**Six-axis overhead gantry robot for printing concrete**

**Who and why**
- Prefabrication yards and building schools want to print room-sized concrete elements without formwork.
- They need an overhead gantry robot in a fenced cell that places and aims a nozzle.

**What it must do**
- Print parts up to 9 × 3.1 m in plan and 2.8 m high in one set-up.
- Aim the nozzle in any heading, up to 80° from the vertical, and keep a flat bead square to its path round corners.
- Move at 1 m/s along and across the hall and 0.5 m/s vertically. Aim at 180°/s, and turn the nozzle about its own axis at 600°/s.
- Carry 500 kg at the foot of the vertical axis, for other heads, and 20 kg of hose and concrete at the nozzle.
- Lay each layer within 2 mm of its place over the last.

**Where it stands**
- Existing hall: 7.8 m clear height, 8 × 16 m of floor including guarding, level slab, no pits. No more than 18 t in all.
- 5 to 35 °C, cement dust, wash water every shift. The concrete line must come apart for cleaning.

**What it connects to**
- 400 V three-phase.
- A pump giving 30 bar through DN32 hose.
- Pump, mixer and floor-standing controls are supplied by others.

**Safety**
- Finished parts leave through one open end, at least 3.4 m wide. People are kept clear to ISO 13855.
- A power cut must not drop the load.

**Supply**
- Six a year, from a steelwork and machine shop.
- Its mills take 2.4 m; longer faces must be ground. Six a year won't pay for moulds.

---

**Headroom decides the vertical axis**

The nozzle needs about 3 m of lift under a 7.8 m roof. With a single ram, the top must still be in its upper guide, at about 5.27 m, when the ram is fully down. Raising it by even 2.8 m puts it at 8.07 m, through the roof. So I use a telescope of two stages, each moving 1.6 m, for 3.2 m at the wrist. Fully up, its highest point is the top pulley at 6.99 m.

The second stage could have its own motor, but that motor and its cables would ride on the first stage. Instead, two toothed belts run round pulleys at both ends of the upper stage, clamped to the carriage in front and to the lower stage behind. The lower stage then moves twice as far as the upper.

The price is force. I estimate 200 kg for the lower stage with wrist and 285 kg for the upper. With 500 kg of payload the rack carries (2 × 700 + 285) × 9.81 = 16.5 kN. The 6 kW motor gives 28.6 N m × 32 × 0.94 / 0.0398 m = 21.6 kN. Because lower-stage mass counts double, that tube is aluminium, 150 square with 12 walls; steel would add about 87 kg, or 1.7 kN at the rack.

Each belt is rated at 11 kN and 6.9 kN hangs on the pair, so a lone belt has 4.1 kN left for preload and the jerk of the other's break, both still to be worked out. An inductive switch watches the steel cords of each. The motor's spring-applied brake holds 85 N m against the 21 N m that the load puts on it.

**Four columns and a beam slung between them**

The bridge beam hangs between the runways, nearly level with them. On top of them it would lift the whole telescope by about a beam's height, and I want that headroom for erection.

The nozzle sets the bridge's width. To point inward at 80° along the edges of a 3.1 m part, the wrist must stand outside the part, which takes 3.1 + 2 × 0.43 × sin 80° = 3.95 m of side travel. The carriage has 4.0 m, on 5.0 m of guideway made up of 1.5 and 2 m lengths. With 3.5 m the nozzle could lean only about 28° there.

The telescope's lower stage hangs 634 mm behind the beam's centre, so the beam is twisted as well as bent. A closed box suits that: 320 square, 12 walls, S355. Under 13.3 kN of carriage, telescope and payload it sags 13,300 × 5,285³ / (48 × 210,000 × 2.27 × 10⁸) = 0.9 mm. The 6.5 kN m of twist turns it about 0.3 mrad, or 1.3 mm at the lowered ram foot.

The runways are 350 square with 12 walls, on columns 10.04 m apart. The worse one takes half the 1.4 t bridge and 88% of the 1.36 t that crosses it, about 19 kN, and sags 6 mm at mid-span. A middle pair of columns would cut this sharply, but means two more footings to level. The sag is smooth and repeats from layer to layer, so a height table in the controller can correct it; that has to be agreed with the controls' supplier.

The columns are 700 deep along the runway and 350 across it, because the bridge drive can push with 8 kN and the carriage drive with 3 kN. They flare to 620 across at the foot and stand on levelling pads and precast plinths, so the slab needs no pit.

**Keeping a wide bridge square**

Two separate end motors would rely on the controls to stay in step. I use one 4 kW motor and a double-ended worm gearbox in the middle, with a torque tube to each pinion. At the peak of 4 kN a side, a 120 × 5 aluminium tube winds up by only 0.09 mm at the pinion.

Only the right runway guides sideways. The left blocks have 2 mm of room each way; if they are centred at 20 °C, a 15 K change moves a 5.3 m bridge by 0.95 mm, which leaves 1 mm for the runways' error of gauge.

At 1 m/s² the loaded bridge needs 2.8 kN and the carriage 1.4 kN, against peaks of 8 and 3 kN. At 1 m/s their motors turn at 2,400 of 3,000 rpm.

**Straight guides from a 2.4 m mill**

Long welded tubes aren't straight enough for rollers. Guideways and racks therefore sit on flat-bar seats, milled in lengths of 2,000 and 1,250. These are welded on against a straightedge, then ground and drilled. A 5 mm shoulder on each takes the thrust. The telescope tubes are too long for the mill, so their seats are ground directly.

At six a year most of the rest follows the same pattern: sawn hollow section, cut plate, welding, and turning where bearings sit. The rounded cover over the tilt belt is laser-sintered PA12. Guideways, racks, roller blocks, gearboxes, motors and chains are bought.

**Aiming and feeding the nozzle**

Swivel and tilt use the same 1 kW motor and 100:1 strain-wave reducer, good for 200 N m. With the nozzle level, 20 kg at 430 mm asks 84 N m and the tool itself about 40. A third drive turns the nozzle without end, which lets its 40 × 25 mouth lay a flat bead square to the path.

Concrete enters through the hollow tilt axis, so tilting doesn't bend the hose. If the nozzle plugs at 30 bar, the 40 mm rotary joint pushes the spindle out with 1,257 mm² × 3 MPa = 3.8 kN; the bearings and the tool's lower bulkhead carry that. Two seals with grease between them keep cement out. The nozzle comes off with a two-bolt clamp, and the hose parts at cam-lock couplings.

**A heavy hose over ten metres**

Cables and the filled hose weigh, with their chain, about 95 N/m. At the rear end of travel the upper run is 5.9 m long; unsupported, it would put 95 × 5.9² / 8 = 410 N m on the links. So the chain glides in a trough on the right runway, first on its own lower run and then on two bars. Smaller chains follow the carriage, ram and swivel. A bridge cabinet holds terminals, 24 V supply, remote I/O and brake relays.

**Stops and people**

Elastomer buffers end the horizontal travels. Downward, the telescope meets a hydraulic absorber: 16.5 kN over 25 mm is 410 J, and its motion with the motor's rotor adds about 300 J, against 870 J rated. That is with the motor off: driving on at its 27 kN peak would add 675 J, too much, so a device must cut its torque before the stop. The model has none yet.

Mesh closes three sides. The front has a light curtain, which needs 1,600 × 0.45 + 8 × (30 − 14) = 848 mm for reaching through. Its field ends 2.0 m up, so reaching over it asks 720 + 400 = 1,120 mm; at 1.7 m that would be 720 + 750 = 1,470 mm. The tilted nozzle comes no nearer than 1.3 m.

**Building and servicing it**

Columns go up first, then runways with their guides, then the bridge, lowered on. The carriage hangs on its upper blocks before the lower ones go in. The upper stage enters from below, since from above it would reach 8 m. The lower stage, belts, lift and bridge drives, wrist, nozzle, cabinet, chains and fence follow. Lubricators feed guides and racks; the nozzle unit has a service window.

**Check against the brief**

- Part size: met; travel is 10.0 × 4.0 × 3.2 m.
- Aim: met in angle, ±90° tilt and ±180° swivel, and at the long edges of a 3.1 m part, where 80° takes 3.95 m of the 4.0 m of side travel; the short edges take 9.85 m of the 10.0 m. Missed in the lowest layers: at 80° the mouth comes no lower than 0.41 m above the slab. Bead squareness: to be tested, as the nozzle is set by eye or gauge when clamped.
- Speeds: met by motor speed; the lift runs at 1,920 of 2,000 rpm, and the wrist and nozzle motors at their full 3,000.
- 500 kg: met in drive and belts; not shown for the roller blocks. The rear one on the worse runway takes about (11.7 × 1.095 + 6.9 × 0.605) / 1.03 = 16.5 kN, to be checked against its rating, then load tested. 20 kg at the nozzle: met, 124 of 200 N m.
- Layers within 2 mm: to be tested, once play, backlash and sway are added up.
- Height: met, 6.99 m. Floor: met, 7.7 × 14.3 m. Mass: met by estimate, under 16 t. No pits: met.
- Exit: met, 4.1 m. ISO 13855: distance met for reaching through the curtain and over it. The 0.45 s stop is to be worked out from the brakes and measured.
- Power cut: met for the lift, with 85 N m of brake against 21. The tilt motor's brake must hold 124 / 100 = 1.2 N m; its rating is to be confirmed.
- 400 V and DN32 connections: met. 30 bar: to be pressure tested.
- Cleaning: met; the line parts at its couplings and clamp.
- Temperature: met for bridge width; the ratings of motors, electronics and grease are to be checked. Dust and water: to be tested, as the guides have wipers but no bellows.
- Supply: met; the longest milled seat is 2.0 m of the 2.4 m, longer ones are ground, and no made piece needs a mould.

Two more weak spots remain. The upright nozzle stops 55 mm above the slab, so parts need a bed or pallet. And the belts are doubled, but the lift's pinion, gearbox and brake are not, so nobody may stand under the ram.

Three changes are still to come. The model below has none of them, and its release waits for all three and for the buyer's answer.

1. Lift: a second hold on the load is missed. A spring-applied clamp between carriage and upper stage must close at every stop and hold the 16.5 kN without the pinion. The guideways are oiled: at a friction of 0.1, two jaws on one of them would have to press with 16.5 / (2 × 0.1) = 83 kN. Whether the clamp grips there or on a dry rod of its own, what releases it and where it fits have to be worked out.
2. Bed: the lowest layers at 80° are missed. A bed 0.3 m high, so that the tool's side still clears it, leaves 2.95 m for the part and 0.11 m under the mouth at 80°. How it bears the part and leaves with it, and a lower stop that keeps the upright nozzle off it, have to be worked out. Question for the buyer: may the lowest layers tilt less?
3. Lower stop: the device that cuts the lift motor's torque is missed. A limit switch on the carriage, tripped by the upper stage, could do it through the motor's amplifier. Where it fits and how far before the stop it must trip have to be worked out, and its wiring agreed with the controls' supplier.

design.py (build123d, millimetres) builds the pieces and their assembly, and ends with product, the parts list, where each made piece names the folder of its shop programs. Part 1 of 5:

FILE: design.py
"""Six-axis overhead gantry for printing concrete: bridge (X), carriage (Y), telescope (Z), swivel (C), tilt (B) and nozzle spin (N)."""

import math
from collections import defaultdict
from contextlib import contextmanager
from types import SimpleNamespace as Sizes

from build123d import *


X, Y, Z = Vector(1, 0, 0), Vector(0, 1, 0), Vector(0, 0, 1)
UP, DOWN = (Align.CENTER, Align.CENTER, Align.MIN), (Align.CENTER, Align.CENTER, Align.MAX)
CENTRE = [(0, 0)]


def both(a):
    return (-a, a)


def grid(xs, ys):
    return [(x, y) for x in xs for y in ys]


def corners(x, y):
    return grid(both(x), both(y))


def spaced(count, pitch):
    return [(k - (count - 1) / 2) * pitch for k in range(count)]


def polar(radius, angle):
    return (radius * math.cos(math.radians(angle)), radius * math.sin(math.radians(angle)))


def bolt_circle(d, count, start=0):
    return [polar(d / 2, start + 360 * k / count) for k in range(count)]


def shifted(points, x, y):
    return [(u + x, v + y) for u, v in points]


# ---- Standards
PITCH = {3: 0.5, 4: 0.7, 5: 0.8, 6: 1, 8: 1.25, 10: 1.5, 12: 1.75, 16: 2, 20: 2.5, 24: 3}  # ISO 261 coarse
CLEAR = {3: 3.4, 4: 4.5, 5: 5.5, 6: 6.6, 8: 9, 10: 11, 12: 13.5, 16: 17.5, 20: 22, 24: 26}  # ISO 273 medium
CAP_HEAD = {3: (5.5, 2.5), 4: (7, 3), 5: (8.5, 4), 6: (10, 5), 8: (13, 6), 10: (16, 8), 12: (18, 10), 16: (24, 14)}  # ISO 4762: head, key
BUTTON_HEAD = {5: (9.5, 2.75, 3), 6: (10.5, 3.3, 4)}  # ISO 7380: head, height, key
HEX_HEAD = {20: (30, 12.5), 24: (36, 15)}  # ISO 4017: flats, height
NUT = {5: (8, 4.7), 6: (10, 5.2), 24: (36, 21.5)}  # ISO 4032: flats, height
KEYS = {12: (4, 1.8), 14: (5, 2.3), 19: (6, 2.8), 32: (10, 3.3), 38: (10, 3.3), 40: (12, 3.3)}  # DIN 6885 by shaft: width, depth in the hub
SUNK = Sizes(d=11, t=6.5)  # DIN 974 counterbore for M6
LEAD_IN, INTERFERENCE = 0.5, 0.03
VENT = 7

# ---- Columns
SPAN, COLUMN_Y = 5700, 5020
PLINTH = Sizes(w=1280, h=1560, t=120, socket=130)
LEVEL_PAD = Sizes(d=200, t=40, at=corners(330, 430), screw=160)
BASE = Sizes(w=800, h=1000, t=40, anchors=corners(90, 430) + corners(358, 150))
BASE_TOP = PLINTH.t + LEVEL_PAD.t + BASE.t
FLARE = Sizes(foot=620, h=1920, t=10)
SHAFT = Sizes(w=350, h=700, wall=10, r=20, length=2276)
DIAPHRAGM = Sizes(t=12, hole=120)
COLUMN_NECK = Sizes(w=280, h=640, wall=10, r=20, length=290)
CAP = Sizes(w=390, h=760, t=30, bolts=grid(both(168), spaced(4, 180)))
FLARE_LEAN = math.atan((FLARE.foot - SHAFT.w) / 2 / FLARE.h)
FLARE_SIDE = (FLARE.h - FLARE.t * math.sin(FLARE_LEAN)) / math.cos(FLARE_LEAN)
COLUMN_TOP = BASE_TOP + FLARE.h + 2 * DIAPHRAGM.t + SHAFT.length + COLUMN_NECK.length + CAP.t

# ---- Guideways, racks and rollers
RAIL = Sizes(t=25, w=80, bolt=63, m=10, pitch=250)  # bolt: from the running edge
RAM_RAIL = Sizes(t=RAIL.t, w=60, bolt=48, m=8, pitch=200)
LEDGE, REBATE = 5, 0.5  # shoulders that the backs of the guideways and racks bear on, on the beams and on the ram; their seats are ground after welding
DOWEL = Sizes(d=10, length=70)  # ISO 2338, through the ram's rack and end stops
LONG, SHORT, RAM_LENGTH, LOWER_LENGTH = 2000, 1500, 2700, 2600
RACK = Sizes(t=40, back=36, bolt=22, m=8, pitch=12.5)  # back, bolt: from the pitch line
RACK_MODULE = RACK.pitch / math.pi
PINION = Sizes(teeth=20, bore=40, backlash=0.2)
PINION_R = RACK_MODULE * PINION.teeth / 2
BLOCK = Sizes(length=100, side=72.5, foot=3, top=63, roller=52, face=20, wiper=8, play=0.05, floats=2, port=(30, 40), screws=grid(both(36), (18, 48)))
COUNTER = Sizes(w=80, h=50, t=56, face=18, screws=grid(both(27), [0]))
BUFFER = Sizes(d=80, length=150, m=12, stud=14)
STRIKER = Sizes(w=80, h=120, t=15, screws=grid([0], both(49)))
RAM_BUFFER = Sizes(d=50, length=50, m=10, stud=14)  # ends the upward stroke and gives 20
SHOCK_ABSORBER = Sizes(d=45, sunk=95, flange=(56, 12), stroke=25, rod=16, button=(35, 8), seat=(46, 97), screws=corners(21, 21))  # M45 with its square flange; the ram lands on it
LUBRICATOR = Sizes(w=100, h=90, t=60, ear=6, screws=grid(both(35), [33]))
BRUSH = Sizes(w=30, h=24, t=36, reach=20, stand=18, runway_stand=47)  # reach: from its screw to the tips of the teeth
OIL_CARTRIDGE = Sizes(d=36, length=70, m=6, stud=8)
OIL_WAY = 9

# ---- Runways
RUNWAY = Sizes(w=350, h=350, wall=12, r=24, length=6000)  # two lengths butt welded
RUNWAY_PAD_T, RUNWAY_CAP_T = 20, 6
RUNWAY_Z = COLUMN_TOP + RUNWAY_PAD_T + RUNWAY.h / 2
RUNWAY_TOP = RUNWAY_Z + RUNWAY.h / 2
RUNWAY_SEAT = Sizes(w=150, t=20, length=LONG, count=6, z=5025)  # in lengths that the mill takes
X_RUN = [LONG] * 5 + [SHORT]
X_RAIL_Z, X_DRIVE_Z = 5150, 4900
X_STOP = Sizes(w=130, h=130, wall=15, length=110, y=5775, z=5020, screws=grid((45, 100), both(32)))

# ---- Bridge: y counts from the middle of its beam
BRIDGE_Y, BEAM_Z = -3650, 4980
BEAM = Sizes(w=320, h=320, wall=12, r=20, length=4580)
BEAM_END = Sizes(w=BEAM.w, h=BEAM.h, wall=BEAM.wall, r=BEAM.r, length=240, ties=corners(90, 100))  # welded on and with clamping holes, so that its hand hole can be milled
HAND_HOLE = Sizes(w=140, h=100, r=20, up=60)
BEAM_ROW = Sizes(d=11, at=grid(spaced(39, 100), both(128)))
INDEX_LUG = Sizes(w=30, h=100, t=6, up=35, at=grid((-620, 410), [5080]))
BEAM_FLANGE = Sizes(w=350, h=430, t=20, hole=200, screws=grid(spaced(3, 110), both(190)))
BEAM_HALF = BEAM.length / 2 + BEAM_END.length + BEAM_FLANGE.t
Y_RUN = [SHORT, LONG, SHORT]
Y_RAIL_EDGE = 200  # above and below the beam's middle
BEAM_SEAT = Sizes(w=50, t=20, length=sum(Y_RUN) // 4, count=4, up=130)  # in lengths that the mill takes
RACK_SEAT = Sizes(w=55, t=30, length=BEAM_SEAT.length, y=80)
Y_DRIVE_Z = 5240
END_PLATE = Sizes(t=20, front=-700, back=520, low=4760, high=5240, chin=(-400, 4930), blocks=(-605, 425), lubricator=(-480, 5080), bond=(-320, 5170), brush=-400, oil=-460)
SHIELD = Sizes(w=150, h=124, t=12, notch=(34, 40))
X_DRIVE_Y = -275
CONSOLE = Sizes(w=240, h=90, wall=10, length=190)
CONSOLE_BACK = Sizes(w=270, h=370, t=20, z=4810, screws=grid(both(110), (70, 160)))
HUB = Sizes(outer=[(120, 12), (64, 60)], bore=[(40, 60)], bolts=bolt_circle(92, 6, 30), set_screw=38)  # steps are (diameter, up to z)
FLEX_DISC = Sizes(d=124, bore=50, t=12, gap=2, bush=20, to_hub=HUB.bolts[::2], to_tube=HUB.bolts[1::2])
TUBE_PLUG = Sizes(outer=[(120, 10), (109.8, 30)], bore=[(40, 30)])
TORQUE_TUBE = Sizes(d=120, wall=5, length=2246)
X_BEARING = Sizes(bore=40, d=68, t=15)  # 6008
CARTRIDGE = Sizes(outer=[(100, 27), (156, 42), (99.88, 87)], bore=[(60, 4), (68, 87)], seat=100, screws=bolt_circle(132, 4, 45))
CARTRIDGE_SLEEVE = Sizes(outer=[(67.8, 53)], bore=[(60, 53)])
CARTRIDGE_CAP = Sizes(d=98, bore=60, t=8, screws=bolt_circle(84, 4))
HUB_KEY = Sizes(w=12, h=8, length=50, sunk=5)  # DIN 6885 A
HUB_COLLAR = Sizes(outer=[(48, 12)], bore=[(40.2, 12)])

# ---- Drives; motor flanges to IEC 60072
X_MOTOR = Sizes(side=155, length=260, flange=14, spigot=130, circle=165, m=10, shaft=32, reach=58, plug=23)
Y_MOTOR = Sizes(side=155, length=200, flange=14, spigot=130, circle=165, m=10, shaft=32, reach=58, plug=23)
Z_MOTOR = Sizes(side=192, length=270, flange=16, spigot=180, circle=215, m=12, shaft=38, reach=60, plug=23)
WRIST_MOTOR = Sizes(side=80, length=165, flange=8, spigot=70, circle=90, m=5, shaft=19, reach=35, plug=12)
N_MOTOR = Sizes(side=60, length=110, flange=7, spigot=50, circle=70, m=4, shaft=14, reach=30, plug=12)
SPIGOT_T, SOCKET_T = 3, 10
WORM = Sizes(half=90, side=75, centres=90, foot=170, flange=150, reach=150, spigot=110, wheel=135, worm=44, ratio=10, screws=grid(both(68), (-68, 148)), feet=corners(40, 50))
Z_GEARBOX = Sizes(d=170, length=140, side=180, flange=18, spigot=130, shaft=70, reach=85, ratio=32, screws=corners(76, 76))
SPLINE = Sizes(d=54.6, root=50.6, teeth=26)  # DIN 5480 W55 x 2
N_GEARBOX = Sizes(d=60, length=65, spigot=40, shaft=12, reach=50, ratio=10, screws=bolt_circle(52, 4, 45))
WAVE = Sizes(d=175, flange=14, body=140, seat=140.1, depth=40, out=30, end=48, bore=46, shaft=55, output=118, register=118.05, pilot=2, input=64, cam=(90, 14, -16), ratio=100,
             screws=bolt_circle(158, 12), output_screws=bolt_circle(88, 12), input_screws=bolt_circle(55, 6))  # strain wave unit 40

# ---- Carriage
CARRIAGE_Y = BEAM.w / 2 + BEAM_SEAT.t + RAIL.t / 2 + BLOCK.side
CARRIAGE = Sizes(t=25, wing=450, waist=385, tongue=210, low=4500, high=5490, wings=(4690, 5250), notch=170, blocks=395)
CARRIAGE_BACK = CARRIAGE_Y + CARRIAGE.t
CHEEK = Sizes(t=15, x=110, low=5220, arm=60, tip=-350)
GEAR_PLATE = Sizes(w=250, low=5150, high=5420, t=20, y=5, brush=72)
GUARD = Sizes(t=5, r=6, length=200, x=232, z=4755, path=[(-165, 57), (-165, 0), (-2.5, 0), (-2.5, -65)], screws=grid(both(75), [-42]))
CARRIAGE_LUBRICATORS = grid(both(GUARD.x), [4680])
Z_BLOCKS, Z_DRIVE_Z = (4580, 5220), 4650
Z_RAIL_EDGE = 120
Z_RACK_X = Z_RAIL_EDGE - RAM_RAIL.bolt - RACK.bolt
Z_DRIVE_X = Z_RACK_X - PINION_R
Z_BRUSH = (Z_RACK_X - RACK_MODULE - BRUSH.reach, 4770)
CARRIAGE_OIL_WAYS = [(Z_BRUSH[0], 4825), (-150, 4670)]
BUFFER_BLOCK = Sizes(w=56, t=56, length=260, z=4800, buffer=32, screws=grid((-48, 17), [0]), dowels=grid((-95, -26, -5), [0]))
BELT_SWITCH = Sizes(m=18, pitch=1, reach=88, z=5120)  # 2 off the back of its belt, whose steel cords it senses
DUCT = Sizes(w=100, h=80, wall=6, r=12, length=670, screws=both(25))
BOOM = Sizes(w=150, h=50, wall=5, r=10, length=1015, x=-270, z=5125, clamp=400)
BOOM_END = Sizes(w=140, t=8, low=4930, high=5330)

# ---- Telescope
UPPER = Sizes(w=180, h=100, wall=10, r=15, length=2470, z=4950)
STAGE_GAP = BLOCK.side + RAIL.t / 2 - REBATE
UPPER_Y = CARRIAGE_BACK + STAGE_GAP + UPPER.h / 2
UPPER_END = Sizes(t=12, inset=3)
EAR = Sizes(w=95, h=170, t=25, blocks=(3765, 4610))
STOP_LUG = Sizes(w=40, t=55, length=240, sunk=10, at=both(1100), screws=grid(both(RAM_RAIL.pitch / 2), [0]), dowels=grid(spaced(3, 40), [0]))
PILLOW = Sizes(w=92, foot=20, tower=50, top=117, axle=75, slot=(25.2, 12), t=20, x=66, screws=both(35))  # slot: width, travel
PULLEY = Sizes(d=130.9, teeth=30, face=44, outer=[(142, 104)], bore=[(61.97, 17), (55, 87), (61.97, 104)])  # HTD 14M; tight seats, as the outer rings turn under load
PULLEY_BEARING = Sizes(bore=25, d=62, t=17)  # 6305 C3
AXLE = Sizes(outer=[(25, 160)], bore=[])
AXLE_RING = Sizes(outer=[(32, 4)], bore=[(25.2, 4)])
PULLEY_UP = UPPER.length / 2 + UPPER_END.t + PILLOW.axle
TAKE_UP = 6  # of the bottom pulley in its slots; the top one carries the ram and rests on the ends of its own
LIFT_BELT = Sizes(w=40, t=4, pitch=14, tooth=(10, 6.2), x=-3, lanes=both(26))  # HTD 14M; t: its back; tooth: width and depth of the groove for one
BELT_CLAMP = Sizes(w=92, t=13, length=168, teeth=12, land=7, screws=grid(spaced(6, 2 * LIFT_BELT.pitch), [0]))
BELT_PAD = Sizes(t=UPPER_Y - PULLEY.d / 2 - LIFT_BELT.t - CARRIAGE_BACK, stem=(64, 27), rib=11, screws=grid((16, 46), both(22)), carriage=4500, ram=(5258, 5440), key_way=15)
LOWER = Sizes(w=150, h=150, wall=12, r=12, length=2610)
LOWER_RAIL_EDGE, LOWER_RAIL_Z = 100, 4340
RAM_Y = UPPER_Y + UPPER.h / 2 + STAGE_GAP + LOWER.h / 2
RAM_FLANGE_Z = 2745
RAM_FOOT = Sizes(t=15, hole=178, screws=corners(80, 80))
FLANGE_DOWEL = Sizes(d=8, length=24, at=[(60, 80), (-60, -80)])  # ISO 2338
RAM_NECK = Sizes(w=200, h=200, wall=10, r=12, length=258)
NECK_CAP = Sizes(t=12, hole=90)
WINDOW = Sizes(w=130, h=232, r=25)
LOWER_FOOT_Z = RAM_FLANGE_Z + RAM_FOOT.t + RAM_NECK.length + NECK_CAP.t

# ---- Wrist: heights count from the ram flange
WRIST_PLATE = Sizes(w=336, h=440, t=6, z=230, screws=grid(both(60), (55, 235)), ways=grid(both(22), [190]), way=22, board=(0, 365), terminals=(0, 120))
WRIST_WING = Sizes(bush=(-272, 392), outline=shifted([(0, 470), (-204, 470), (-204, 315), (-167, 315), (-167, -150), (-77, -150), (-77, 10), (0, 10), (0, 52), (-42, 52), (-42, 298), (0, 298)], -WRIST_PLATE.w / 2, 0))
WRIST_COVER = Sizes(t=2, r=2, length=420, z=WRIST_PLATE.z, path=[(-166, 1), (-138, 1), (-138, 91), (138, 91), (138, 1), (166, 1)], screws=grid(both(155), spaced(3, 185)), way=50,
                    roof=5, glands=(0, 45), drain=4.5)
CABLE_BUSH = Sizes(d=72, neck=56, bore=44, t=14)
SWIVEL_CHAIN = Sizes(r=304, inner=168, w=40, h=60, side=6, pitch=45, z=-104, start=172, bend=240, end=122, screws=(177, 181))  # degrees round the swivel axis
SWIVEL_TROUGH = Sizes(r=325, t=3, h=115, z=-155, end=256, corner=6, foot=-270, floor=235, screws=grid([-295], (-135, -55)))
CHAIN_DRIVER = Sizes(t=6, jaw=3.9, reach=70, ys=(50, 100), low=-175, screws=grid([60], (-165, -130)))
YOKE_CABLES = (10, 7, 8, 7, 5)  # B power and encoder, N power and encoder, sensor
CABLE_RING = bolt_circle(24, len(YOKE_CABLES))
SWIVEL_PLATE = Sizes(t=15, register=146, deep=3.5, screws=bolt_circle(160, 6))  # swivel ring, PCD 160
SWIVEL_RING = Sizes(outer=[(200, 65), (145.94, 68)], bore=[(WAVE.seat, 68)])
INPUT_HUB = Sizes(outer=[(45.96, 5), (64, 11), (40, 30)], bore=[(19.02, 30)])
SWIVEL_POSE, TILT_POSE, TILT_DROP = -20, 30, 360
HEAD = Sizes(w=200, h=140, r=60, recess=180, deep=25, roof=15, wall=25, pocket_r=36, way=28, way_at=(-27, 22), lid=grid(both(87), [30]) + grid(both(30), [-87]))
HEAD_LID_T = 3
HEAD_FOOT = TILT_DROP - SWIVEL_PLATE.t - SWIVEL_RING.outer[0][1] - WAVE.out + HEAD.deep - HEAD.h  # above the tilt axis
ARM = Sizes(r=115, top=250, corner=26, t=60, recess=180, deep=20, motor=185, window=(106, 86, 11), screws=grid(both(87), (160, 220)), cover=grid(both(88), [105]) + grid(both(70), [-72]))
MOTOR_PLATE = Sizes(w=150, h=100, t=6, screws=corners(65, 36))
ARM_COVER = Sizes(t=45, r=22, wall=3, boss=16, seat=10)
COVER_SLEEVE = Sizes(d=8, bore=5.3, hole=8.3)  # under each post of the union's stay, so that its screw clamps metal to metal
TILT_PULLEY = Sizes(d=75.6, teeth=48, face=18, rim=82, hub=5)  # T5
TILT_BELT = Sizes(w=16, t=2.2)

# ---- Nozzle unit: z counts from the tilt axis, and the nozzle points to -z
TOOL = Sizes(w=190, h=150, wall=8, r=14, length=292, top=-28)
TOOL_MOUTH = Sizes(w=176, h=136, r=7)  # milled in both ends of the body
TOOL_FOOT = TOOL.top - TOOL.length
TOOL_FLANGE = Sizes(w=150, low=-290, t=17, r=15, screws=grid(both(55), (-140, -205, -270)))
TOOL_WINDOW = Sizes(w=100, h=170, r=12, z=-135)
TOOL_COVER = Sizes(w=140, h=250, t=8, z=-173, screws=corners(60, 112))
SENSOR_BOX = Sizes(w=84, h=130, t=24, ear=4, z=-115, screws=grid([0], both(56)), sockets=grid(spaced(3, 25), [-36]))
PLUG_PLATE = Sizes(t=20, play=0.2, screws=both(35))
TOOL_GLAND = (-52, -38)
DECK = Sizes(w=170, h=130, t=12, z=-245, pipe=42.05)
PILLAR = Sizes(outer=[(11.98, 2.5), (18, 57.5), (11.98, 60)], bore=[], seat=12, deep=3, at=corners(70, 50))
N_GEARS = Sizes(module=1.5, wheel=54, pinion=18, face=15, backlash=0.1, z=-284)
N_CENTRES = N_GEARS.module * (N_GEARS.wheel + N_GEARS.pinion) / 2
N_WHEEL = Sizes(outer=[(62, 14), (N_GEARS.module * (N_GEARS.wheel + 2), 29)], bore=[(42, 29)], set_screw=7)
N_PINION = Sizes(outer=[(22, 10), (N_GEARS.module * (N_GEARS.pinion + 2), 25)], bore=[(12.02, 25)], set_screw=5)
N_BEARING = Sizes(bore=45, d=75, t=16)  # 6009
NOSE = Sizes(outer=[(100, 44)], bore=[(68, 4), (75, 44)], seat=100.05, pilot=4, screws=bolt_circle(88, 6, 30))
OUTER_SPACER = Sizes(outer=[(74.8, 8)], bore=[(68, 8)])
INNER_SPACER = Sizes(outer=[(53, 8)], bore=[(45.2, 8)])
PASSAGE = 32
FERRULE = Sizes(bore=48.6, circle=56.5, bead=3)  # ISO 2852, size 51
SPINDLE = Sizes(outer=[(64, 3), (52, 5.25, "taper"), (52, 22), (45, 80), (41.97, 109), (40, 129.5)], bore=[(FERRULE.bore, 0), (PASSAGE, 22, "taper"), (PASSAGE, 129.5)], z=-378, thread=(45, 1.5, 80, 61))
LOCK_NUT = Sizes(d=65, t=13)  # GUK 45
FEED_PIPE = Sizes(outer=[(70, 20), (42, 226)], bore=[(52, 16), (41, 17), (PASSAGE, 226)], groove=(38, 216, 219.4), screws=bolt_circle(61, 4, 45))
AXIS_PIPE = Sizes(outer=[(42, 214)], bore=[(PASSAGE, 214)], thread=(42, 1.5, 214, 176))
PORT = Sizes(d=42, engaged=20)
PIPE_NUT = (55, 12)  # flats, height
PIPE_RING = Sizes(bore=37.5, cord=2.5)  # ISO 3601
SEAL = Sizes(bore=38.2, d=52, t=5)
LANTERN = Sizes(bore=43, d=51.8, t=6, port=3)
SEAL_PLATE = Sizes(bore=43, t=3)
NIPPLE = Sizes(m=6, stud=6, d=10, length=62)
NOZZLE = Sizes(outer=[(52, 44.75), (64, 47, "taper"), (64, 50)], bore=[(24, 18), (FERRULE.bore, 48, "taper"), (FERRULE.bore, 50)], mouth=(40, 25, 6), spout=(46, 31, 9))  # width, depth, corner
GASKET = Sizes(d=62, t=2, fitted=1.6)
NOZZLE_CLAMP = Sizes(d=78, bore=54, t=22, lug=45, lug_t=10, gap=1, slope=0.375, relief=1.5)
ELBOW = Sizes(r=32, boss=22, seat=28, m=12, pitch=1)
INLET_FLANGE = Sizes(outer=[(64, 28), (88, 33)], bore=[(42.1, 18), (PASSAGE, 24), (56, 33)], screws=bolt_circle(77, 4, 45))
PRESSURE_SENSOR = Sizes(d=18, length=36, stud=11)
UNION = Sizes(d=88, length=50, rotor=56, nose=24, hexagon=17, deep=40, bend=100, tail=30, screws=bolt_circle(75, 4, 45))
STAY = Sizes(t=5, spacer=75, outline=[(-82, -84), (82, -84), (82, -58), (42, 42), (-42, 42), (-82, -58)], screws=ARM.cover[2:])

# ---- Cabinet: x along the bridge, y up, z out of its back wall
CABINET = Sizes(w=980, h=380, d=324, x=1210, y=-350, split=110, screws=grid(both(400), (15, 85)))
CABINET_SHELL = Sizes(t=2, r=2, length=CABINET.w, path=[(CABINET.d, 1 - CABINET.h / 2), (1, 1 - CABINET.h / 2), (1, CABINET.h / 2 - 1), (CABINET.d, CABINET.h / 2 - 1)])
CABINET_POST = Sizes(w=36, t=36, length=-CABINET.y - BEAM.w / 2)
CABINET_PLATE_T, CABINET_RIM, EARTH_LUG_T = 5, 28, 1.5
MOUNTING_PLATE = Sizes(t=8, rim=34, terminals=(-170, -80), io=(-170, 70), supply=(280, 60), board=(280, -90), brakes=(35, 20), earth=(0, -120))
DOOR = Sizes(t=2, gap=3, margin=15, lock=(50, 20), swing=120)
DOOR_HINGE = Sizes(d=12, length=30, pin=6, reach=15, axis=7, nose=16, at=both(120))
DOOR_LOCK = Sizes(m=19, flats=16, head=28, t=3, nut=(22, 3), shaft=12, cam=(35, 16, 3), square=8)  # quarter-turn lock
GLAND_PLATE = Sizes(w=340, h=240, t=2, rim=28, x=300, screws=grid(spaced(3, 155), both(106)))
GLAND = Sizes(m=25, pitch=1.5, bore=17, out=grid((70, 130, 190), (-110, -50, 10)), feed=grid([100], spaced(6, 50)), twin=3)
TERMINALS = Sizes(w=220, h=50, t=48, ear=5, screws=grid(both(102), [0]))
IO_STATION = Sizes(w=300, h=110, t=75, ear=5, screws=grid(both(142), [0]))
SUPPLY = Sizes(w=140, h=120, t=110, ear=5, screws=grid(both(62), [0]))
BRAKE_MODULE = Sizes(w=70, h=120, t=100, ear=5, screws=grid([0], both(52)))
BOARD = Sizes(w=100, h=70, t=1.6, hole=3.2, spacer=8, socket=8, screws=corners(45, 30), inlet=(-35, 25), outlet=(22, 25), sensors=grid((-28, -4, 20), [-26]))
BASE_CONNECTOR = Sizes(w=240, h=160, t=90, ear=6, z=2350, screws=grid(both(110), [0]))

# ---- Trays and chains
TRAY = Sizes(t=2, r=3, length=2300, y=-300, z=5290, path=[(-99, 40), (-99, 1), (99, 1), (99, 40)], arms=both(805), screws=both(38), way=130, windows=((-985, 270), (-520, 470), (0, 470), (520, 470), (985, 270)))  # windows: middle, length
TRAY_ARM = Sizes(w=50, t=10, length=250, off=15)
TRAY_POST = Sizes(w=40, h=40, wall=6, length=445, screws=(25, 265), gauge=24, bond=415)
POST_WASHER = Sizes(d=30, bore=8.4, t=4)
TROUGH_X, TROUGH_LENGTHS = 3030, spaced(5, TRAY.length)
CHAIN = Sizes(w=176, side=10, bar=5, lift=4, end=90, screw=60)
ANCHOR = Sizes(w=100, h=70, t=9.9, lift=6, at=820, stud=20, screws=grid(both(35), [22]))  # at: from the middle of a tray
RAM_ANCHOR = Sizes(length=120, t=4, cheek=8, screws=grid(both(45), [-45]))
Y_CHAIN = Sizes(w=CHAIN.w, h=75, pitch=135, bend=6, lower=8, upper=8, droop=56, end=ANCHOR.at - TRAY.length / 2, screws=grid([CHAIN.screw], both(55)))  # leaves 80 of straight run at each end of the travel
X_CHAIN = Sizes(w=CHAIN.w, h=108, pitch=111, bend=7, lower=52, upper=14, droop=253, shoe=25, fixed=TRAY.arms[1] - CHAIN.screw, screws=grid([CHAIN.screw], TRAY.screws))
X_CHAIN_FOOT = (X_CHAIN.lower - X_CHAIN.upper) * X_CHAIN.pitch
X_CHAIN.end = X_CHAIN.fixed - BRIDGE_Y - X_CHAIN_FOOT
TROUGH = Sizes(t=2, r=2.5, length=TRAY.length, h=220, lip=28, play=2.5, slit=2, deburr=0.25, bar_pitch=460, slot=14, slot_r=3)  # play: each side of the X chain; slit: between the feet of its two sides
TROUGH_SPLICE = Sizes(w=20, t=6, length=160, out=17, screws=grid(spaced(4, 40), [0]))  # out: from the inner face of the wall
GLIDE_BAR = Sizes(w=30, h=30, wall=5, length=4760, y=7 * TROUGH.bar_pitch, ramp=45, gauge=18, screws=spaced(11, TROUGH.bar_pitch))  # EN 10056 angle
BRIDGE_ANCHOR = Sizes(length=110, t=4, cheek=6, stud=-135, screws=grid(both(55), [0]))  # the studs stand ahead of the chain arm, so that the last link can hang down into the trough
Z_CHAIN = Sizes(w=116, h=75, pitch=100, bend=8, lower=10, upper=7, droop=0, end=5330, screws=grid([CHAIN.screw], both(25)))
CHAIN_BRACKET = Sizes(t=6, r=8, length=170, x=-235, flange=(-95, 80), screws=both(50))
CHAIN_ARM = Sizes(t=10, r=15, length=110, low=5060, reach=585, gusset=5260, gusset_reach=340, screws=grid(both(30), (5085, 5215)))
GROMMETS = {"Neck grommet": (WRIST_PLATE.way, RAM_NECK.wall + WRIST_PLATE.t, CENTRE, [10]), "Cover grommet": (WRIST_COVER.way, WRIST_COVER.t, CABLE_RING, YOKE_CABLES),
            "Head grommet": (HEAD.way, HEAD.wall, CENTRE, [22])}  # hole, wall, and the places and sizes of its bores
HOSE = 48
HOSE_CLAMP = Sizes(w=120, h=30, t=60, lane=21, bundle=32, screws=grid(both(52), [0]), carriage=(BOOM.x, 5460), ram=3950, column=3700)  # DIN 3015
HOSE_COUPLING = Sizes(w=100, h=80, t=60, ear=6, x=52, z=2900, ram=3750, out=30, sleeve=58, reach=100, screws=grid(TRAY.screws, [0]))

# ---- Fence
FENCE = Sizes(x=3600, front=-6100, side=[1050] + [1500] * 8 + [1050], cross=1410, bays=5, low=115, high=2190, lug=150)
POST = Sizes(w=60, h=60, wall=3, r=6, length=2212)
GATE_POST = Sizes(w=POST.w, h=POST.h, wall=5, r=8, length=POST.length)
CORNER_POST = Sizes(w=300, h=POST.h, wall=GATE_POST.wall, r=GATE_POST.r, length=POST.length)
FENCE_FOOT = Sizes(rim=45, t=8, hole=13.5)
FENCE_TUBE = Sizes(w=50, h=50, wall=5, r=8)
MESH = Sizes(frame=30, t=20, wire=2.5, pitch=70, middle=1110)
GATE = Sizes(w=FENCE_TUBE.w, h=POST.h, wall=3, r=5, gap=10, low=115, high=2110, hinges=(450, 1800))
HINGE = Sizes(d=20, length=60, pin=10, reach=25, leaf=28, t=5)
GATE_HANDLE = Sizes(d=12, length=140, out=39, z=1000)
GATE_SWITCH = Sizes(w=110, h=130, t=45, ear=6, z=1357, screws=grid([0], both(55)))
STOP_STATION = Sizes(w=120, h=210, t=70, ear=6, x=30, z=1495, buttons=45, screws=grid([0], both(95)))
STATION_PLATE = Sizes(w=200, h=220, t=5, x=85, station=120, z=1540)  # x, station: from the middle of its post
CURTAIN = Sizes(w=36, h=1860, t=40, ear=6, z=1100, screws=grid([0], both(915)))  # behind the front gate posts

BUFFER_REACH = BUFFER.length + STRIKER.t
X_RANGE = [BUFFER_REACH - X_STOP.y - BRIDGE_Y - END_PLATE.front, X_STOP.y - BUFFER_REACH - BRIDGE_Y - END_PLATE.back]
Y_RANGE = list(both(BEAM_HALF - BUFFER_REACH - CARRIAGE.waist))
LUG_REACH = (STOP_LUG.length + BUFFER_BLOCK.length) / 2 + RAM_BUFFER.length
Z_RANGE = [BUFFER_BLOCK.z + LUG_REACH - UPPER.z - STOP_LUG.at[1], BUFFER_BLOCK.z - LUG_REACH - UPPER.z - STOP_LUG.at[0]]  # of each stage; the wrist goes twice as far, and the nozzle stops 55 above the floor


# ======== Features that many pieces share

def at(x, y, z, up=Z, along=None):
    """A place whose z points up and whose x points along."""
    return Location(Plane((x, y, z), along or (Y if abs(up.X) > 0.9 else X), up))


def level(z):
    return Pos(0, 0, z)


def underside(z=0):
    return at(0, 0, z, -Z)


def drill(face, points, d, depth):
    with Locations(*[face * Pos(*p) for p in points]):
        Cylinder(d / 2, depth, align=DOWN, mode=Mode.SUBTRACT)


def boss(face, points, d, height):
    with Locations(*[face * Pos(*p) for p in points]):
        Cylinder(d / 2, height, align=UP)


def brick(xs, ys, zs, mode=Mode.ADD):
    with Locations((min(xs), min(ys), min(zs))):
        Box(*(abs(b - a) for a, b in (xs, ys, zs)), align=Align.MIN, mode=mode)


def pad(face, sketch, height):
    extrude(face * sketch, amount=height, dir=Plane(face).z_dir)


def pocket(face, sketch, depth):
    extrude(face * sketch, amount=depth, dir=-Plane(face).z_dir, mode=Mode.SUBTRACT)


def oblong(w, h, r=0, x=0, y=0):
    with BuildSketch() as sketch:
        with Locations((x, y)):
            RectangleRounded(w, h, r) if r else Rectangle(w, h)
    return sketch.sketch


def disc(d):
    with BuildSketch() as sketch:
        Circle(d / 2)
    return sketch.sketch


def hexagon(flats):
    with BuildSketch() as sketch:
        RegularPolygon(flats / 2, 6, major_radius=False)
    return sketch.sketch


def outline(points, r=0):
    with BuildSketch() as sketch:
        with BuildLine():
            Polyline(*points, close=True)
        make_face()
        if r:
            fillet(sketch.vertices(), r)
    return sketch.sketch


def sector(inner, outer, start, end):
    with BuildSketch() as sketch:
        with BuildLine():
            for r in (inner, outer):
                CenterArc((0, 0), r, min(start, end), abs(end - start))
            for angle in (start, end):
                Line(polar(inner, angle), polar(outer, angle))
        make_face()
    return sketch.sketch


def slot(d, start, end):
    with BuildSketch() as sketch:
        SlotCenterPoint((Vector(start) + Vector(end)) / 2, end, d)
    return sketch.sketch


def keyway(face, shaft, depth):
    width, deep = KEYS[shaft]
    pocket(face, oblong(shaft / 2 + deep, width, x=(shaft / 2 + deep) / 2), depth)


def key(shaft, zs):
    width, deep = KEYS[shaft]
    brick((0, shaft / 2 + deep - 0.3), both(width / 2), zs)


def plate(sketch, t, *holes):
    """A flat piece on z = 0; holes are (points, diameter), right through."""
    with BuildPart() as piece:
        pad(level(0), sketch, t)
        for points, d in holes:
            drill(level(t), points, d, t)
    return piece.part


def flat_bar(s, *holes):
    return plate(oblong(s.length, s.w), s.t, *holes)


def seat_bar(s, ledge, *holes):
    """A flat bar with a ledge that stands between two values of y."""
    with BuildPart() as seat:
        brick(both(s.length / 2), both(s.w / 2), (0, s.t))
        brick(both(s.length / 2), ledge, (0, s.t + LEDGE))
        for points, d in holes:
            drill(level(s.t + LEDGE), points, d, s.t + LEDGE)
    return seat.part


def wall(s, side):
    """The outer face of a box section toward side; its y runs along the section from its middle."""
    reach = side * (s.w / 2 if side.X else s.h / 2)
    return at(*reach, side, Z.cross(side))


def box_section(s, *holes, length=None):
    """A hollow section along z, centred; holes are (side, points, diameter), through that wall."""
    length = length or s.length
    with BuildPart() as piece:
        with BuildSketch():
            RectangleRounded(s.w, s.h, s.r)
            add(oblong(s.w - 2 * s.wall, s.h - 2 * s.wall, s.r - s.wall), mode=Mode.SUBTRACT)
        extrude(amount=length / 2, both=True)
        for side, points, d in holes:
            drill(wall(s, side), points, d, s.wall)
    return piece.part


def angle_section(s):
    return outline([(0, 0), (s.w, 0), (s.w, s.wall), (s.wall, s.wall), (s.wall, s.h), (0, s.h)])


def bent_section(path, t, r):
    """Sheet of thickness t about a middle line, with inside radius r at each bend."""
    with BuildSketch() as sketch:
        with BuildLine() as middle:
            FilletPolyline(*path, radius=r + t / 2)
        trace(middle.line, line_width=t)
    return sketch.sketch.clean()


def flank(steps, inward):
    """The (radius, z) line of a turned outside (inward = -1) or bore (+1), with a lead-in at each end."""
    points, z = [], 0
    for d, to, *taper in steps:
        points += [(d / 2, to)] if taper or to == z else [(d / 2, z), (d / 2, to)]
        z = to
    points = list(dict.fromkeys(points))
    (r0, _), (r1, _) = points[0], points[-1]
    start = [(r0 + inward * LEAD_IN, 0), (r0, LEAD_IN)] if points[1][0] == r0 else points[:1]
    return start + points[1:-1] + [(r1, z - LEAD_IN), (r1 + inward * LEAD_IN, z)]


def height(s):
    return s.outer[-1][1]


def turn(s):
    inside = flank(s.bore, 1) if s.bore else [(0, 0), (0, height(s))]
    revolve(Plane.XZ * outline(flank(s.outer, -1) + inside[::-1]), Axis.Z)


def turned(s):
    with BuildPart() as piece:
        turn(s)
    return piece.part


def gear_outline(module, teeth, backlash):
    """Involute teeth of 20 degrees, the first on +x."""
    pitch_r, pressure = module * teeth / 2, math.radians(20)
    base, root, tip = pitch_r * math.cos(pressure), pitch_r - 1.25 * module, pitch_r + module

    def half_angle(r):
        roll = math.acos(min(base / r, 1))
        return math.degrees((math.pi * module / 2 - backlash) / (2 * pitch_r) + math.tan(pressure) - pressure - math.tan(roll) + roll)

    with BuildSketch() as sketch:
        with BuildLine():
            for k in range(teeth):
                middle, step = 360 * k / teeth, 360 / teeth
                for side in both(1):
                    ThreePointArc(*[polar(r, middle + side * half_angle(r)) for r in (max(base, root), pitch_r, tip)])
                    if root < base:
                        Line(*[polar(r, middle + side * half_angle(base)) for r in (root, base)])
                ThreePointArc(*[polar(tip, middle + side * half_angle(tip)) for side in (-1, 0, 1)])
                ThreePointArc(*[polar(root, middle + a) for a in (half_angle(root), step / 2, step - half_angle(root))])
        make_face()
    return sketch.sketch


def threads(face, points, d, depth, male=False, pitch=None):
    """The threads of a bought piece, running in from a face."""
    return [{"male": male, "d": d, "pitch": pitch or PITCH[d], "from": list((face * Pos(*p)).position), "to": list((face * Pos(*p, -depth)).position)} for p in points]


# ======== Columns

def make_plinth():
    with BuildPart() as plinth:
        Box(PLINTH.w, PLINTH.h, PLINTH.t, align=UP)
        chamfer(plinth.edges().group_by(Axis.Z)[-1], 10)
        x, y = LEVEL_PAD.at[-1]
        for w, h in ((2 * x - LEVEL_PAD.d - 20, BASE.h), (BASE.w, 2 * y - LEVEL_PAD.d - 20)):  # grout bed between the pads
            pad(level(PLINTH.t), oblong(w, h), LEVEL_PAD.t)
        drill(level(PLINTH.t + LEVEL_PAD.t), BASE.anchors, 24, PLINTH.socket)
    return plinth.part


def make_levelling_pad():
    return plate(disc(LEVEL_PAD.d), LEVEL_PAD.t)


def make_base_plate():
    return plate(oblong(BASE.w, BASE.h, 20), BASE.t, (BASE.anchors, CLEAR[24]), (LEVEL_PAD.at, 24), (CENTRE, DIAPHRAGM.hole))


def make_flare_face():
    return plate(outline([(-FLARE.foot / 2, 0), (FLARE.foot / 2, 0), (SHAFT.w / 2, FLARE.h), (-SHAFT.w / 2, FLARE.h)]), FLARE.t)


def make_flare_side():
    return plate(oblong(SHAFT.h - 2 * FLARE.t, FLARE_SIDE), FLARE.t)


def make_diaphragm():
    return plate(oblong(SHAFT.w, SHAFT.h, 5), DIAPHRAGM.t, (CENTRE, DIAPHRAGM.hole))


SHAFT_Z = BASE_TOP + FLARE.h + DIAPHRAGM.t + SHAFT.length / 2


def make_column_shaft():
    hose = shifted(HOSE_COUPLING.screws, -HOSE_COUPLING.x, HOSE_COUPLING.z) + shifted(HOSE_CLAMP.screws, -HOSE_COUPLING.x - HOSE_CLAMP.lane, HOSE_CLAMP.column)
    return box_section(SHAFT, (Y, shifted(shifted(BASE_CONNECTOR.screws, 0, BASE_CONNECTOR.z) + hose, 0, -SHAFT_Z), 6))


def make_column_neck():
    return box_section(COLUMN_NECK)


def make_column_cap():
    return plate(oblong(CAP.w, CAP.h, 15), CAP.t, (CAP.bolts, CLEAR[20]), (CENTRE, DIAPHRAGM.hole))


# ======== Runways

def bolt_row(length, pitch, y):
    return grid(spaced(length // pitch, pitch), [y])


def make_runway_tube():
    return box_section(RUNWAY, (-Y, CENTRE, VENT))


def make_runway_cap():
    return plate(oblong(RUNWAY.w, RUNWAY.h, RUNWAY.r), RUNWAY_CAP_T)


def make_runway_pad():
    return plate(oblong(CAP.w, CAP.h, 15), RUNWAY_PAD_T, (CAP.bolts, 20))


RUNWAY_LEDGE = (X_DRIVE_Z + PINION_R + RACK.back - RUNWAY_SEAT.z, X_RAIL_Z - RAIL.w - RUNWAY_SEAT.z)


def make_runway_seat(stop_screws=()):
    """The guideway stands on its ledge, and the rack lies against it from below. Both ends are alike."""
    s = RUNWAY_SEAT
    stops = [(end * (X_STOP.y + u - RUNWAY.length + s.length / 2), X_STOP.z + v - s.z) for end in both(1) for u, v in stop_screws]
    return seat_bar(s, RUNWAY_LEDGE, (bolt_row(s.length, RAIL.pitch, X_RAIL_Z - RAIL.bolt - s.z), RAIL.m), (bolt_row(s.length, RAIL.pitch, X_DRIVE_Z + PINION_R + RACK.bolt - s.z), RACK.m),
                    *[(stops, 12)] * bool(stops))


SEAT_X = (SPAN - RUNWAY.w) / 2 - RUNWAY_SEAT.t
X_BUFFER_OUT = SEAT_X - LEDGE - BEAM_HALF - END_PLATE.t / 2


def make_end_stop():
    with BuildPart() as stop:
        pad(level(-X_STOP.length / 2), angle_section(X_STOP), X_STOP.length)
        drill(at(0, 0, 0, -Y), X_STOP.screws, CLEAR[12], X_STOP.wall)
        drill(at(0, X_BUFFER_OUT, 0, -X), CENTRE, BUFFER.m, X_STOP.wall)
    return stop.part


def make_stop_gusset():
    s = X_STOP
    return plate(outline([(s.wall, s.wall), (s.w, s.wall), (s.w, 2 * s.wall), (2 * s.wall, s.h), (s.wall, s.h)], 3), s.wall)


def make_striker():
    return plate(oblong(STRIKER.w, STRIKER.h, 10), STRIKER.t, (STRIKER.screws, CLEAR[8]))


def with_striker_holes(blank, edges, z, t):
    """An upright plate, tapped in both its edges."""
    with BuildPart() as piece:
        add(blank)
        for side, x in zip(both(1), edges):
            drill(at(x, z - BEAM_Z, t / 2, X * side, Z), STRIKER.screws, 8, 16)
    return piece.part


def make_buffer(s):
    with BuildPart() as buffer:
        Cylinder(s.d / 2, s.length, align=UP)
        fillet(buffer.edges().sort_by(Axis.Z)[-1], s.d / 8)
        Cylinder(s.m / 2, s.stud, align=DOWN)
    return buffer.part


def make_guideway(s, length, dowels=()):
    """Along x, seated on z = 0, with its running edge on y = 0."""
    with BuildPart() as rail:
        brick(both(length / 2), (-s.w, 0), (0, s.t))
        row = bolt_row(length, s.pitch, -s.bolt)
        drill(level(s.t), row, CLEAR[s.m], s.t)
        drill(level(s.t), row, CAP_HEAD[s.m][0] + 2, s.m + 1)
        for x in dowels:
            drill(level(s.t), [(x, -s.bolt)], DOWEL.d, s.t)
    return rail.part


def make_rack(length, rail, dowels=()):
    """Along x, seated on z = 0, with its pitch line on y = 0 and a gap at each end."""
    slope, tip, root = math.tan(math.radians(20)), RACK_MODULE, -1.25 * RACK_MODULE
    teeth = [(x + side * (RACK.pitch / 4 - y * slope), y) for x in spaced(round(length / RACK.pitch), RACK.pitch) for side, y in ((-1, root), (-1, tip), (1, tip), (1, root))]
    with BuildPart() as rack:
        pad(level(0), outline([(-length / 2, -RACK.back), (-length / 2, root), *teeth, (length / 2, root), (length / 2, -RACK.back)]), RACK.t)
        row = bolt_row(length, rail.pitch, -RACK.bolt)
        drill(level(RACK.t), row, CLEAR[RACK.m], RACK.t)
        drill(level(RACK.t), row, CAP_HEAD[RACK.m][0] + 2, RACK.m + 1)
        for x in dowels:
            drill(level(RACK.t), [(x, -RACK.bolt)], DOWEL.d, RACK.t)
    return rack.part


def make_dowel(s):
    return plate(disc(s.d), s.length)


def make_roller_block(floating=False):
    """Three cam rollers and two wipers, round the edge of a guideway that lies along x below y = 0. Their eccentric pins set the play, and the backlash of the axis' pinion.
    A floating block has only the roller on the edge, so that the other runway alone guides the bridge."""
    b = BLOCK
    r, gap = b.roller / 2, RAIL.t / 2 + (b.floats if floating else b.play)
    with BuildPart() as block:
        brick(both(b.length / 2), (b.foot, b.top), both(b.side))
        chamfer(block.edges().filter_by(Axis.X).group_by(Axis.Z)[0], 8)
        brick(both(r + 2), (b.foot, b.top - 6), both(b.face / 2 + 1), Mode.SUBTRACT)
        boss(level(-b.face / 2), [(0, r + b.play)], b.roller, b.face)
        boss(level(-b.side - 3), [(0, r + b.play)], 20, b.side + b.face)
        if not floating:
            flanks = grid([0], both(gap + r))
            boss(at(0, -2, 0, -Y), flanks, b.roller, b.face)
            boss(at(0, -2, 0, Y), flanks, 20, b.top + 5)
        for side in both(1):
            ends = (side * b.length / 2, side * (b.length / 2 + b.wiper))
            brick(ends, (-b.face, 30), both(RAIL.t))
            brick(ends, (-b.face, b.play), both(gap), Mode.SUBTRACT)
        drill(level(b.side), b.screws, 10, 22)
        drill(OIL_PORT, CENTRE, OIL_CARTRIDGE.m, 12)
    return block.part


OIL_PORT = at(*BLOCK.port, -BLOCK.side, -Z)


def make_oil_cartridge():
    s = OIL_CARTRIDGE
    with BuildPart() as cartridge:
        Cylinder(s.d / 2, s.length, align=UP)
        chamfer(cartridge.edges().filter_by(GeomType.CIRCLE), 4)
        Cylinder(s.m / 2, s.stud, align=DOWN)
    return cartridge.part


def make_brush(stand, bore):
    """It stands on z = 0 and swivels on one screw, until its bristles wipe the teeth at +y."""
    b = BRUSH
    with BuildPart() as brush:
        Cylinder(b.h / 2 - 2, stand, align=UP)
        pad(level(stand), oblong(b.w, b.h, 3), b.t)
        for x in spaced(4, 6):
            brick((x - 2, x + 2), (0, b.reach), (stand, stand + b.t))
        Hole(bore / 2)
    return brush.part


def make_counter_roller():
    with BuildPart() as block:
        pad(level(0), oblong(COUNTER.w, COUNTER.h, 6), COUNTER.t)
        boss(level(COUNTER.t), CENTRE, 24, 10)
        boss(level(BLOCK.side - RAIL.t / 2), CENTRE, BLOCK.roller, COUNTER.face)
        drill(underside(), COUNTER.screws, 10, 22)
    return block.part


# ======== Bridge

TRAY_POSTS = [middle + arm for middle in both(TRAY.length / 2) for arm in TRAY.arms]
POST_FOOT_Z = TRAY.z - TRAY_ARM.t - TRAY_POST.length
POST_SCREWS = grid([x - TRAY_POST.w / 2 + TRAY_POST.gauge for x in TRAY_POSTS], [POST_FOOT_Z + z for z in TRAY_POST.screws])


def make_bridge_beam():
    """Its z lies along the bridge, its y points up and its -x wall is the front."""
    return box_section(BEAM, (-X, [(z, x) for x, z in BEAM_ROW.at], BEAM_ROW.d), (-X, [(BEAM_Z - z, x) for x, z in POST_SCREWS + INDEX_LUG.at], 8),
                       (-X, [(BEAM_Z - CONSOLE_BACK.z - z, x) for x, z in CONSOLE_BACK.screws], 12))


def make_beam_end():
    with BuildPart() as end:
        add(box_section(BEAM_END, (X, BEAM_END.ties, CLEAR[5]), (-X, BEAM_END.ties, CLEAR[5])))
        pocket(wall(BEAM_END, -X), oblong(HAND_HOLE.h, HAND_HOLE.w, HAND_HOLE.r, x=-HAND_HOLE.up), BEAM.wall)
    return end.part


def make_beam_flange():
    return plate(oblong(BEAM_FLANGE.w, BEAM_FLANGE.h, 20), BEAM_FLANGE.t, (BEAM_FLANGE.screws, 16), (CENTRE, BEAM_FLANGE.hole))


def make_index_lug():
    return plate(oblong(INDEX_LUG.w, INDEX_LUG.h, 8, y=INDEX_LUG.up), INDEX_LUG.t, (CENTRE, CLEAR[8]))


BEAM_LEDGE = (-BEAM_SEAT.w / 2, Y_RAIL_EDGE - RAIL.w - BEAM_SEAT.up)


def make_beam_seat():
    return seat_bar(BEAM_SEAT, BEAM_LEDGE, (bolt_row(BEAM_SEAT.length, RAIL.pitch, Y_RAIL_EDGE - RAIL.bolt - BEAM_SEAT.up), RAIL.m))


RACK_SEAT_Z = BEAM_Z + BEAM.h / 2 + RACK_SEAT.w / 2
RACK_LEDGE = (-RACK_SEAT.w / 2, Y_DRIVE_Z - PINION_R - RACK.back - RACK_SEAT_Z)


def make_rack_seat():
    return seat_bar(RACK_SEAT, RACK_LEDGE, (bolt_row(RACK_SEAT.length, RAIL.pitch, Y_DRIVE_Z - PINION_R - RACK.bolt - RACK_SEAT_Z), RACK.m))


def make_console_back():
    return plate(oblong(CONSOLE_BACK.w, CONSOLE_BACK.h, 10), CONSOLE_BACK.t, (CONSOLE_BACK.screws, CLEAR[12]))


CONSOLE_Y = -BEAM.w / 2 - CONSOLE_BACK.t


def make_console():
    c = CONSOLE
    with BuildPart() as console:
        pad(level(0), oblong(c.w, c.h, y=c.h / 2), c.length)
        pocket(level(c.length), oblong(c.w - 2 * c.wall, c.h, y=c.h / 2 + c.wall), c.length)
        drill(at(0, 0, CONSOLE_Y - X_DRIVE_Y, -Y), [(x, z) for z, x in WORM.feet], CLEAR[10], c.wall)
    return console.part


def make_cabinet_post():
    with BuildPart() as post:
        add(flat_bar(CABINET_POST))
        drill(at(CABINET_POST.length / 2, 0, CABINET_POST.t / 2, X), CENTRE, 10, 28)
    return post.part


COUNTER_Z = X_RAIL_Z - RAIL.w - BLOCK.roller / 2 - BLOCK.play
X_BLOCK_SCREWS = [p for y in END_PLATE.blocks for p in shifted(BLOCK.screws, y, X_RAIL_Z)]

COUNTER_SCREWS = [p for y in END_PLATE.blocks for p in shifted(COUNTER.screws, y, COUNTER_Z)]
CHAIN_ARM_Y = X_CHAIN.end - BRIDGE_ANCHOR.stud
X_BRUSH_Z = X_DRIVE_Z + PINION_R - RACK_MODULE - BRUSH.reach
Y_BUFFER = (CARRIAGE_Y + CARRIAGE.t / 2, BEAM_Z)


def upright_plate(points, r, t, *holes):
    """A plate whose outline and holes are given by their heights above the floor; its origin is level with the beam's middle."""
    return plate(outline(shifted(points, 0, -BEAM_Z), r), t, *[(shifted(p, 0, -BEAM_Z), d) for p, d in holes])


def make_end_plate():
    e, drive = END_PLATE, (X_DRIVE_Y, X_DRIVE_Z)
    shape = [(e.front, e.chin[1]), (e.chin[0], e.low), (e.back, e.low), (e.back, e.high), (e.front, e.high)]
    blank = upright_plate(shape, 5, e.t, (shifted(BEAM_FLANGE.screws, 0, BEAM_Z), CLEAR[16]), (X_BLOCK_SCREWS + COUNTER_SCREWS, CLEAR[10]), ([drive], CARTRIDGE.seat),
                         ([(e.brush, X_BRUSH_Z)], CLEAR[6]), ([(e.oil, X_BRUSH_Z)], OIL_WAY),
                         (shifted(CARTRIDGE.screws, *drive), 10), ([Y_BUFFER], BUFFER.m), (shifted(LUBRICATOR.screws, *e.lubricator) + [e.bond], 6), (shifted(CHAIN_ARM.screws, CHAIN_ARM_Y, 0), 8))
    return with_striker_holes(blank, (e.front, e.back), X_STOP.z, e.t)


def make_block_shield():
    (w, h), middle = SHIELD.notch, BLOCK.side
    return plate(outline([(0, 0), (middle - w / 2, 0), (middle - w / 2, h), (middle + w / 2, h), (middle + w / 2, 0), (SHIELD.w, 0), (SHIELD.w, SHIELD.h), (0, SHIELD.h)], 3), SHIELD.t)


def make_pinion_housing():
    with BuildPart() as housing:
        turn(CARTRIDGE)
        (_, under), (_, over), _ = CARTRIDGE.outer
        drill(level(over), CARTRIDGE.screws, CLEAR[10], over - under)
        drill(level(height(CARTRIDGE)), CARTRIDGE_CAP.screws, 6, 16)
    return housing.part


def make_bearing_sleeve():
    return turned(CARTRIDGE_SLEEVE)


def make_bearing_cap():
    return plate(disc(CARTRIDGE_CAP.d), CARTRIDGE_CAP.t, (CENTRE, CARTRIDGE_CAP.bore), (CARTRIDGE_CAP.screws, CLEAR[6]))


def make_hub_collar():
    return turned(HUB_COLLAR)


def make_coupling_hub():
    with BuildPart() as hub:
        turn(HUB)
        keyway(level(height(HUB)), PINION.bore, height(HUB))
        for points, d in ((FLEX_DISC.to_hub, CLEAR[8]), (FLEX_DISC.to_tube, CAP_HEAD[8][0] + 4)):
            drill(level(HUB.outer[0][1]), points, d, HUB.outer[0][1])
        drill(at(HUB.outer[1][0] / 2, 0, HUB.set_screw, X), CENTRE, 8, 12)
    return hub.part


def make_flexible_disc():
    """Its bushes are bolted in turn to the hub and to the tube, and it flexes between them."""
    f = FLEX_DISC
    with BuildPart() as flexing:
        pad(level(f.gap), disc(f.d), f.t - 2 * f.gap)
        for points, z, d in ((f.to_hub, f.gap, 8), (f.to_tube, 0, CLEAR[8])):
            boss(level(z), points, f.bush, f.t - f.gap)
            drill(level(f.t), points, d, f.t)
        Hole(f.bore / 2)
    return flexing.part


def make_tube_plug():
    with BuildPart() as plug:
        turn(TUBE_PLUG)
        drill(underside(), HUB.bolts, 8, 23)
    return plug.part


def make_torque_tube():
    return plate(disc(TORQUE_TUBE.d), TORQUE_TUBE.length, (CENTRE, TORQUE_TUBE.d - 2 * TORQUE_TUBE.wall))


def make_pinion():
    with BuildPart() as pinion:
        pad(level(0), gear_outline(RACK_MODULE, PINION.teeth, PINION.backlash), RACK.t)
        drill(level(RACK.t), CENTRE, PINION.bore - INTERFERENCE, RACK.t)
        keyway(level(RACK.t), PINION.bore, RACK.t)
    return pinion.part


def spline_outline(less=0):
    s = SPLINE
    return outline([polar((d - less) / 2, 360 * (k + share) / s.teeth) for k in range(s.teeth) for d, share in ((s.root, -0.35), (s.d, -0.15), (s.d, 0.15), (s.root, 0.35))])


def make_lift_pinion():
    with BuildPart() as pinion:
        pad(level(0), gear_outline(RACK_MODULE, PINION.teeth, PINION.backlash), RACK.t)
        pocket(level(RACK.t), spline_outline(INTERFERENCE), RACK.t)
    return pinion.part


TUBE_START = WORM.reach + FLEX_DISC.t
TUBE_END = TUBE_START + TORQUE_TUBE.length + 2 * TUBE_PLUG.outer[0][1]
SHAFT_START = TUBE_END + FLEX_DISC.t
CARTRIDGE_START = BEAM_HALF - CARTRIDGE.outer[1][1]
KEY_SEAT = at(PINION.bore / 2 - HUB_KEY.sunk, 0, height(HUB) / 2, X, Z)


def key_outline():
    with BuildSketch() as sketch:
        SlotOverall(HUB_KEY.length, HUB_KEY.w)
    return sketch.sketch


def make_hub_key():
    return plate(key_outline(), HUB_KEY.h)


def make_shaft_pinion():
    teeth, shoulder = SEAT_X - RACK.t - SHAFT_START, CARTRIDGE_START + height(CARTRIDGE) - SHAFT_START
    with BuildPart() as pinion:
        Cylinder(PINION.bore / 2, shoulder, align=UP)
        chamfer(pinion.edges().sort_by(Axis.Z)[0], 1)
        pocket(KEY_SEAT * level(HUB_KEY.h), key_outline(), HUB_KEY.h)
        boss(level(shoulder), CENTRE, HUB_COLLAR.outer[0][0], teeth - shoulder)
        pad(level(teeth), gear_outline(RACK_MODULE, PINION.teeth, PINION.backlash), RACK.t - 2)
    return pinion.part


def make_inner_ring(s):
    with BuildPart() as ring:
        Cylinder(s.bore / 2 + 0.16 * (s.d - s.bore), s.t, align=UP)
        drill(level(s.t), CENTRE, s.bore, s.t)
    return ring.part


def make_outer_ring(s):
    """With its balls and seals."""
    with BuildPart() as ring:
        Cylinder(s.d / 2, s.t, align=UP)
        drill(level(s.t), CENTRE, s.bore + 0.32 * (s.d - s.bore) + 0.1, s.t)
        for face in (level(s.t), underside()):
            drill(face, CENTRE, s.d - 0.3 * (s.d - s.bore), 0.3)
    return ring.part


# ======== Motors and gearboxes

def motor_screws(s):
    return bolt_circle(s.circle, 4, 45)


def sockets(s):
    """The seats of a motor's power and encoder plugs."""
    return [at(0, s.side / 2, z, Y) for z in (s.plug * 2.4 - 0.85 * s.length, s.plug * 0.8 - 0.85 * s.length)]


def make_motor(s):
    """Stator, brake and encoder cap; the flange is on z = 0 and the shaft points to +z."""
    with BuildPart() as motor:
        with BuildSketch():
            Rectangle(s.side, s.side)
            across = s.circle - CAP_HEAD[s.m][0] - 2
            Rectangle(across, across, rotation=45, mode=Mode.INTERSECT)
        extrude(amount=-0.85 * s.length)
        Cylinder(0.42 * s.side, s.length, align=DOWN)
        chamfer(motor.edges().sort_by(Axis.Z)[0], s.side / 25)
        pad(underside(), oblong(s.side, s.side, s.side / 16), s.flange)
        Cylinder(s.spigot / 2, SPIGOT_T, align=UP)
        drill(level(0), motor_screws(s), CLEAR[s.m], s.flange)
        for seat in sockets(s):
            boss(seat, CENTRE, s.plug, SOCKET_T)
        drill(level(SPIGOT_T), CENTRE, s.shaft + 0.1, 0.9 * s.length + SPIGOT_T + 1)
        drill(level(-0.15 * s.length + 0.1), CENTRE, s.side / 2 + 1, 0.45 * s.length + 0.2)
    return motor.part


def make_rotor(s):
    with BuildPart() as rotor:
        boss(level(-0.9 * s.length), CENTRE, s.shaft, 0.9 * s.length + s.reach)
        chamfer(rotor.edges().sort_by(Axis.Z)[-1], LEAD_IN)
        boss(underside(-0.15 * s.length), CENTRE, s.side / 2, 0.45 * s.length)
        key(s.shaft, (10, s.reach - 3))
    return rotor.part


def make_plug(m):
    """An angled, keyed circular plug; its cable leaves toward +x."""
    with BuildPart() as plug:
        Cylinder(m * 0.62, SOCKET_T + 1.1 * m, align=UP)
        chamfer(plug.edges().sort_by(Axis.Z)[-1], m / 10)
        boss(at(0, 0, SOCKET_T + m / 2, X), CENTRE, 0.9 * m, 1.6 * m)
        drill(underside(), CENTRE, m, SOCKET_T + 0.5)
    return plug.part


def motor_seat(face, s, t):
    """A gearbox's input flange for motor s."""
    pad(face * underside(), oblong(s.side, s.side, s.side / 16), t)
    drill(face, CENTRE, s.spigot, SPIGOT_T + 1)
    drill(face, motor_screws(s), s.m, t)
    drill(face, CENTRE, s.shaft + 12.1, s.reach + 4.1)


def input_sleeve(face, s):
    boss(face * underside(-SPIGOT_T - 3), CENTRE, s.shaft + 12, s.reach - 2)
    drill(face, CENTRE, s.shaft, s.reach + 1)
    keyway(face, s.shaft, s.reach + 1)


WORM_INPUT = at(WORM.flange, WORM.centres, 0, X)
WORM_FOOT = at(0, WORM.foot, 0, Y)
WORM_LUG = 22  # under the heads of its through screws


def make_worm_housing():
    """The output lies on z and the worm along x."""
    w = WORM
    with BuildPart() as case:
        pad(level(-w.side), oblong(2 * w.half, w.half + w.foot, 14, y=(w.foot - w.half) / 2), 2 * w.side)
        for z in spaced(5, 20):  # cooling ribs
            brick(both(w.half - 40), (-w.half, 8 - w.half), (z - 5, z + 5), Mode.SUBTRACT)
            brick((w.half - 8, w.half), (40 - w.half, 10), (z - 5, z + 5), Mode.SUBTRACT)
        Cylinder(w.spigot / 2, 2 * (w.side + 5))
        boss(WORM_INPUT * underside(), CENTRE, 136, w.flange - w.half)
        motor_seat(WORM_INPUT, X_MOTOR, 18)
        drill(WORM_INPUT, CENTRE, w.worm + 0.1, w.flange + w.half - 14.9)
        Hole(PINION.bore / 2 + 0.05)
        Cylinder(w.wheel / 2 + 1, 40.2, mode=Mode.SUBTRACT)
        drill(level(w.side), w.screws, CLEAR[10], WORM_LUG)
        drill(level(w.side - WORM_LUG), w.screws, 19, 2 * w.side)
        drill(WORM_FOOT, w.feet, 10, 22)
    return case.part


def make_worm():
    with BuildPart() as worm:
        boss(at(15 - WORM.half, WORM.centres, 0, X), CENTRE, WORM.worm, 2 * WORM.half)
        input_sleeve(WORM_INPUT, X_MOTOR)
    return worm.part


def make_worm_wheel(ends):
    """With its output shaft, which stands out at the given ends."""
    with BuildPart() as wheel:
        Cylinder(WORM.wheel / 2, 40)
        Cylinder(PINION.bore / 2, 2 * WORM.side)
        for end in ends:
            boss(at(0, 0, 0, Z * end), CENTRE, PINION.bore, WORM.reach)
            key(PINION.bore, (end * (WORM.reach - 38), end * (WORM.reach - 2)))
    return wheel.part


Z_INPUT = underside(-Z_GEARBOX.length) * Rot(0, 0, 45)
N_INPUT = underside(-N_GEARBOX.length)


def planetary_case(s, face, motor):
    Cylinder(s.d / 2 - 0.5, s.length, align=DOWN)
    Cylinder(s.spigot / 2, s.spigot / 10, align=UP)
    motor_seat(face, motor, motor.flange + 6)
    drill(level(s.spigot / 10), CENTRE, s.shaft + 0.1, s.length)
    drill(level(-s.length / 5 + 0.1), CENTRE, 0.7 * s.d + 1, s.length / 5 + 0.2)


def make_lift_gearbox():
    s = Z_GEARBOX
    with BuildPart() as case:
        pad(underside(), oblong(s.side, s.side, 12), s.flange)
        planetary_case(s, Z_INPUT, Z_MOTOR)
        drill(level(0), s.screws, CLEAR[12], s.flange)
    return case.part


def make_nozzle_gearbox():
    with BuildPart() as case:
        planetary_case(N_GEARBOX, N_INPUT, N_MOTOR)
        drill(level(0), N_GEARBOX.screws, 5, 11)
    return case.part
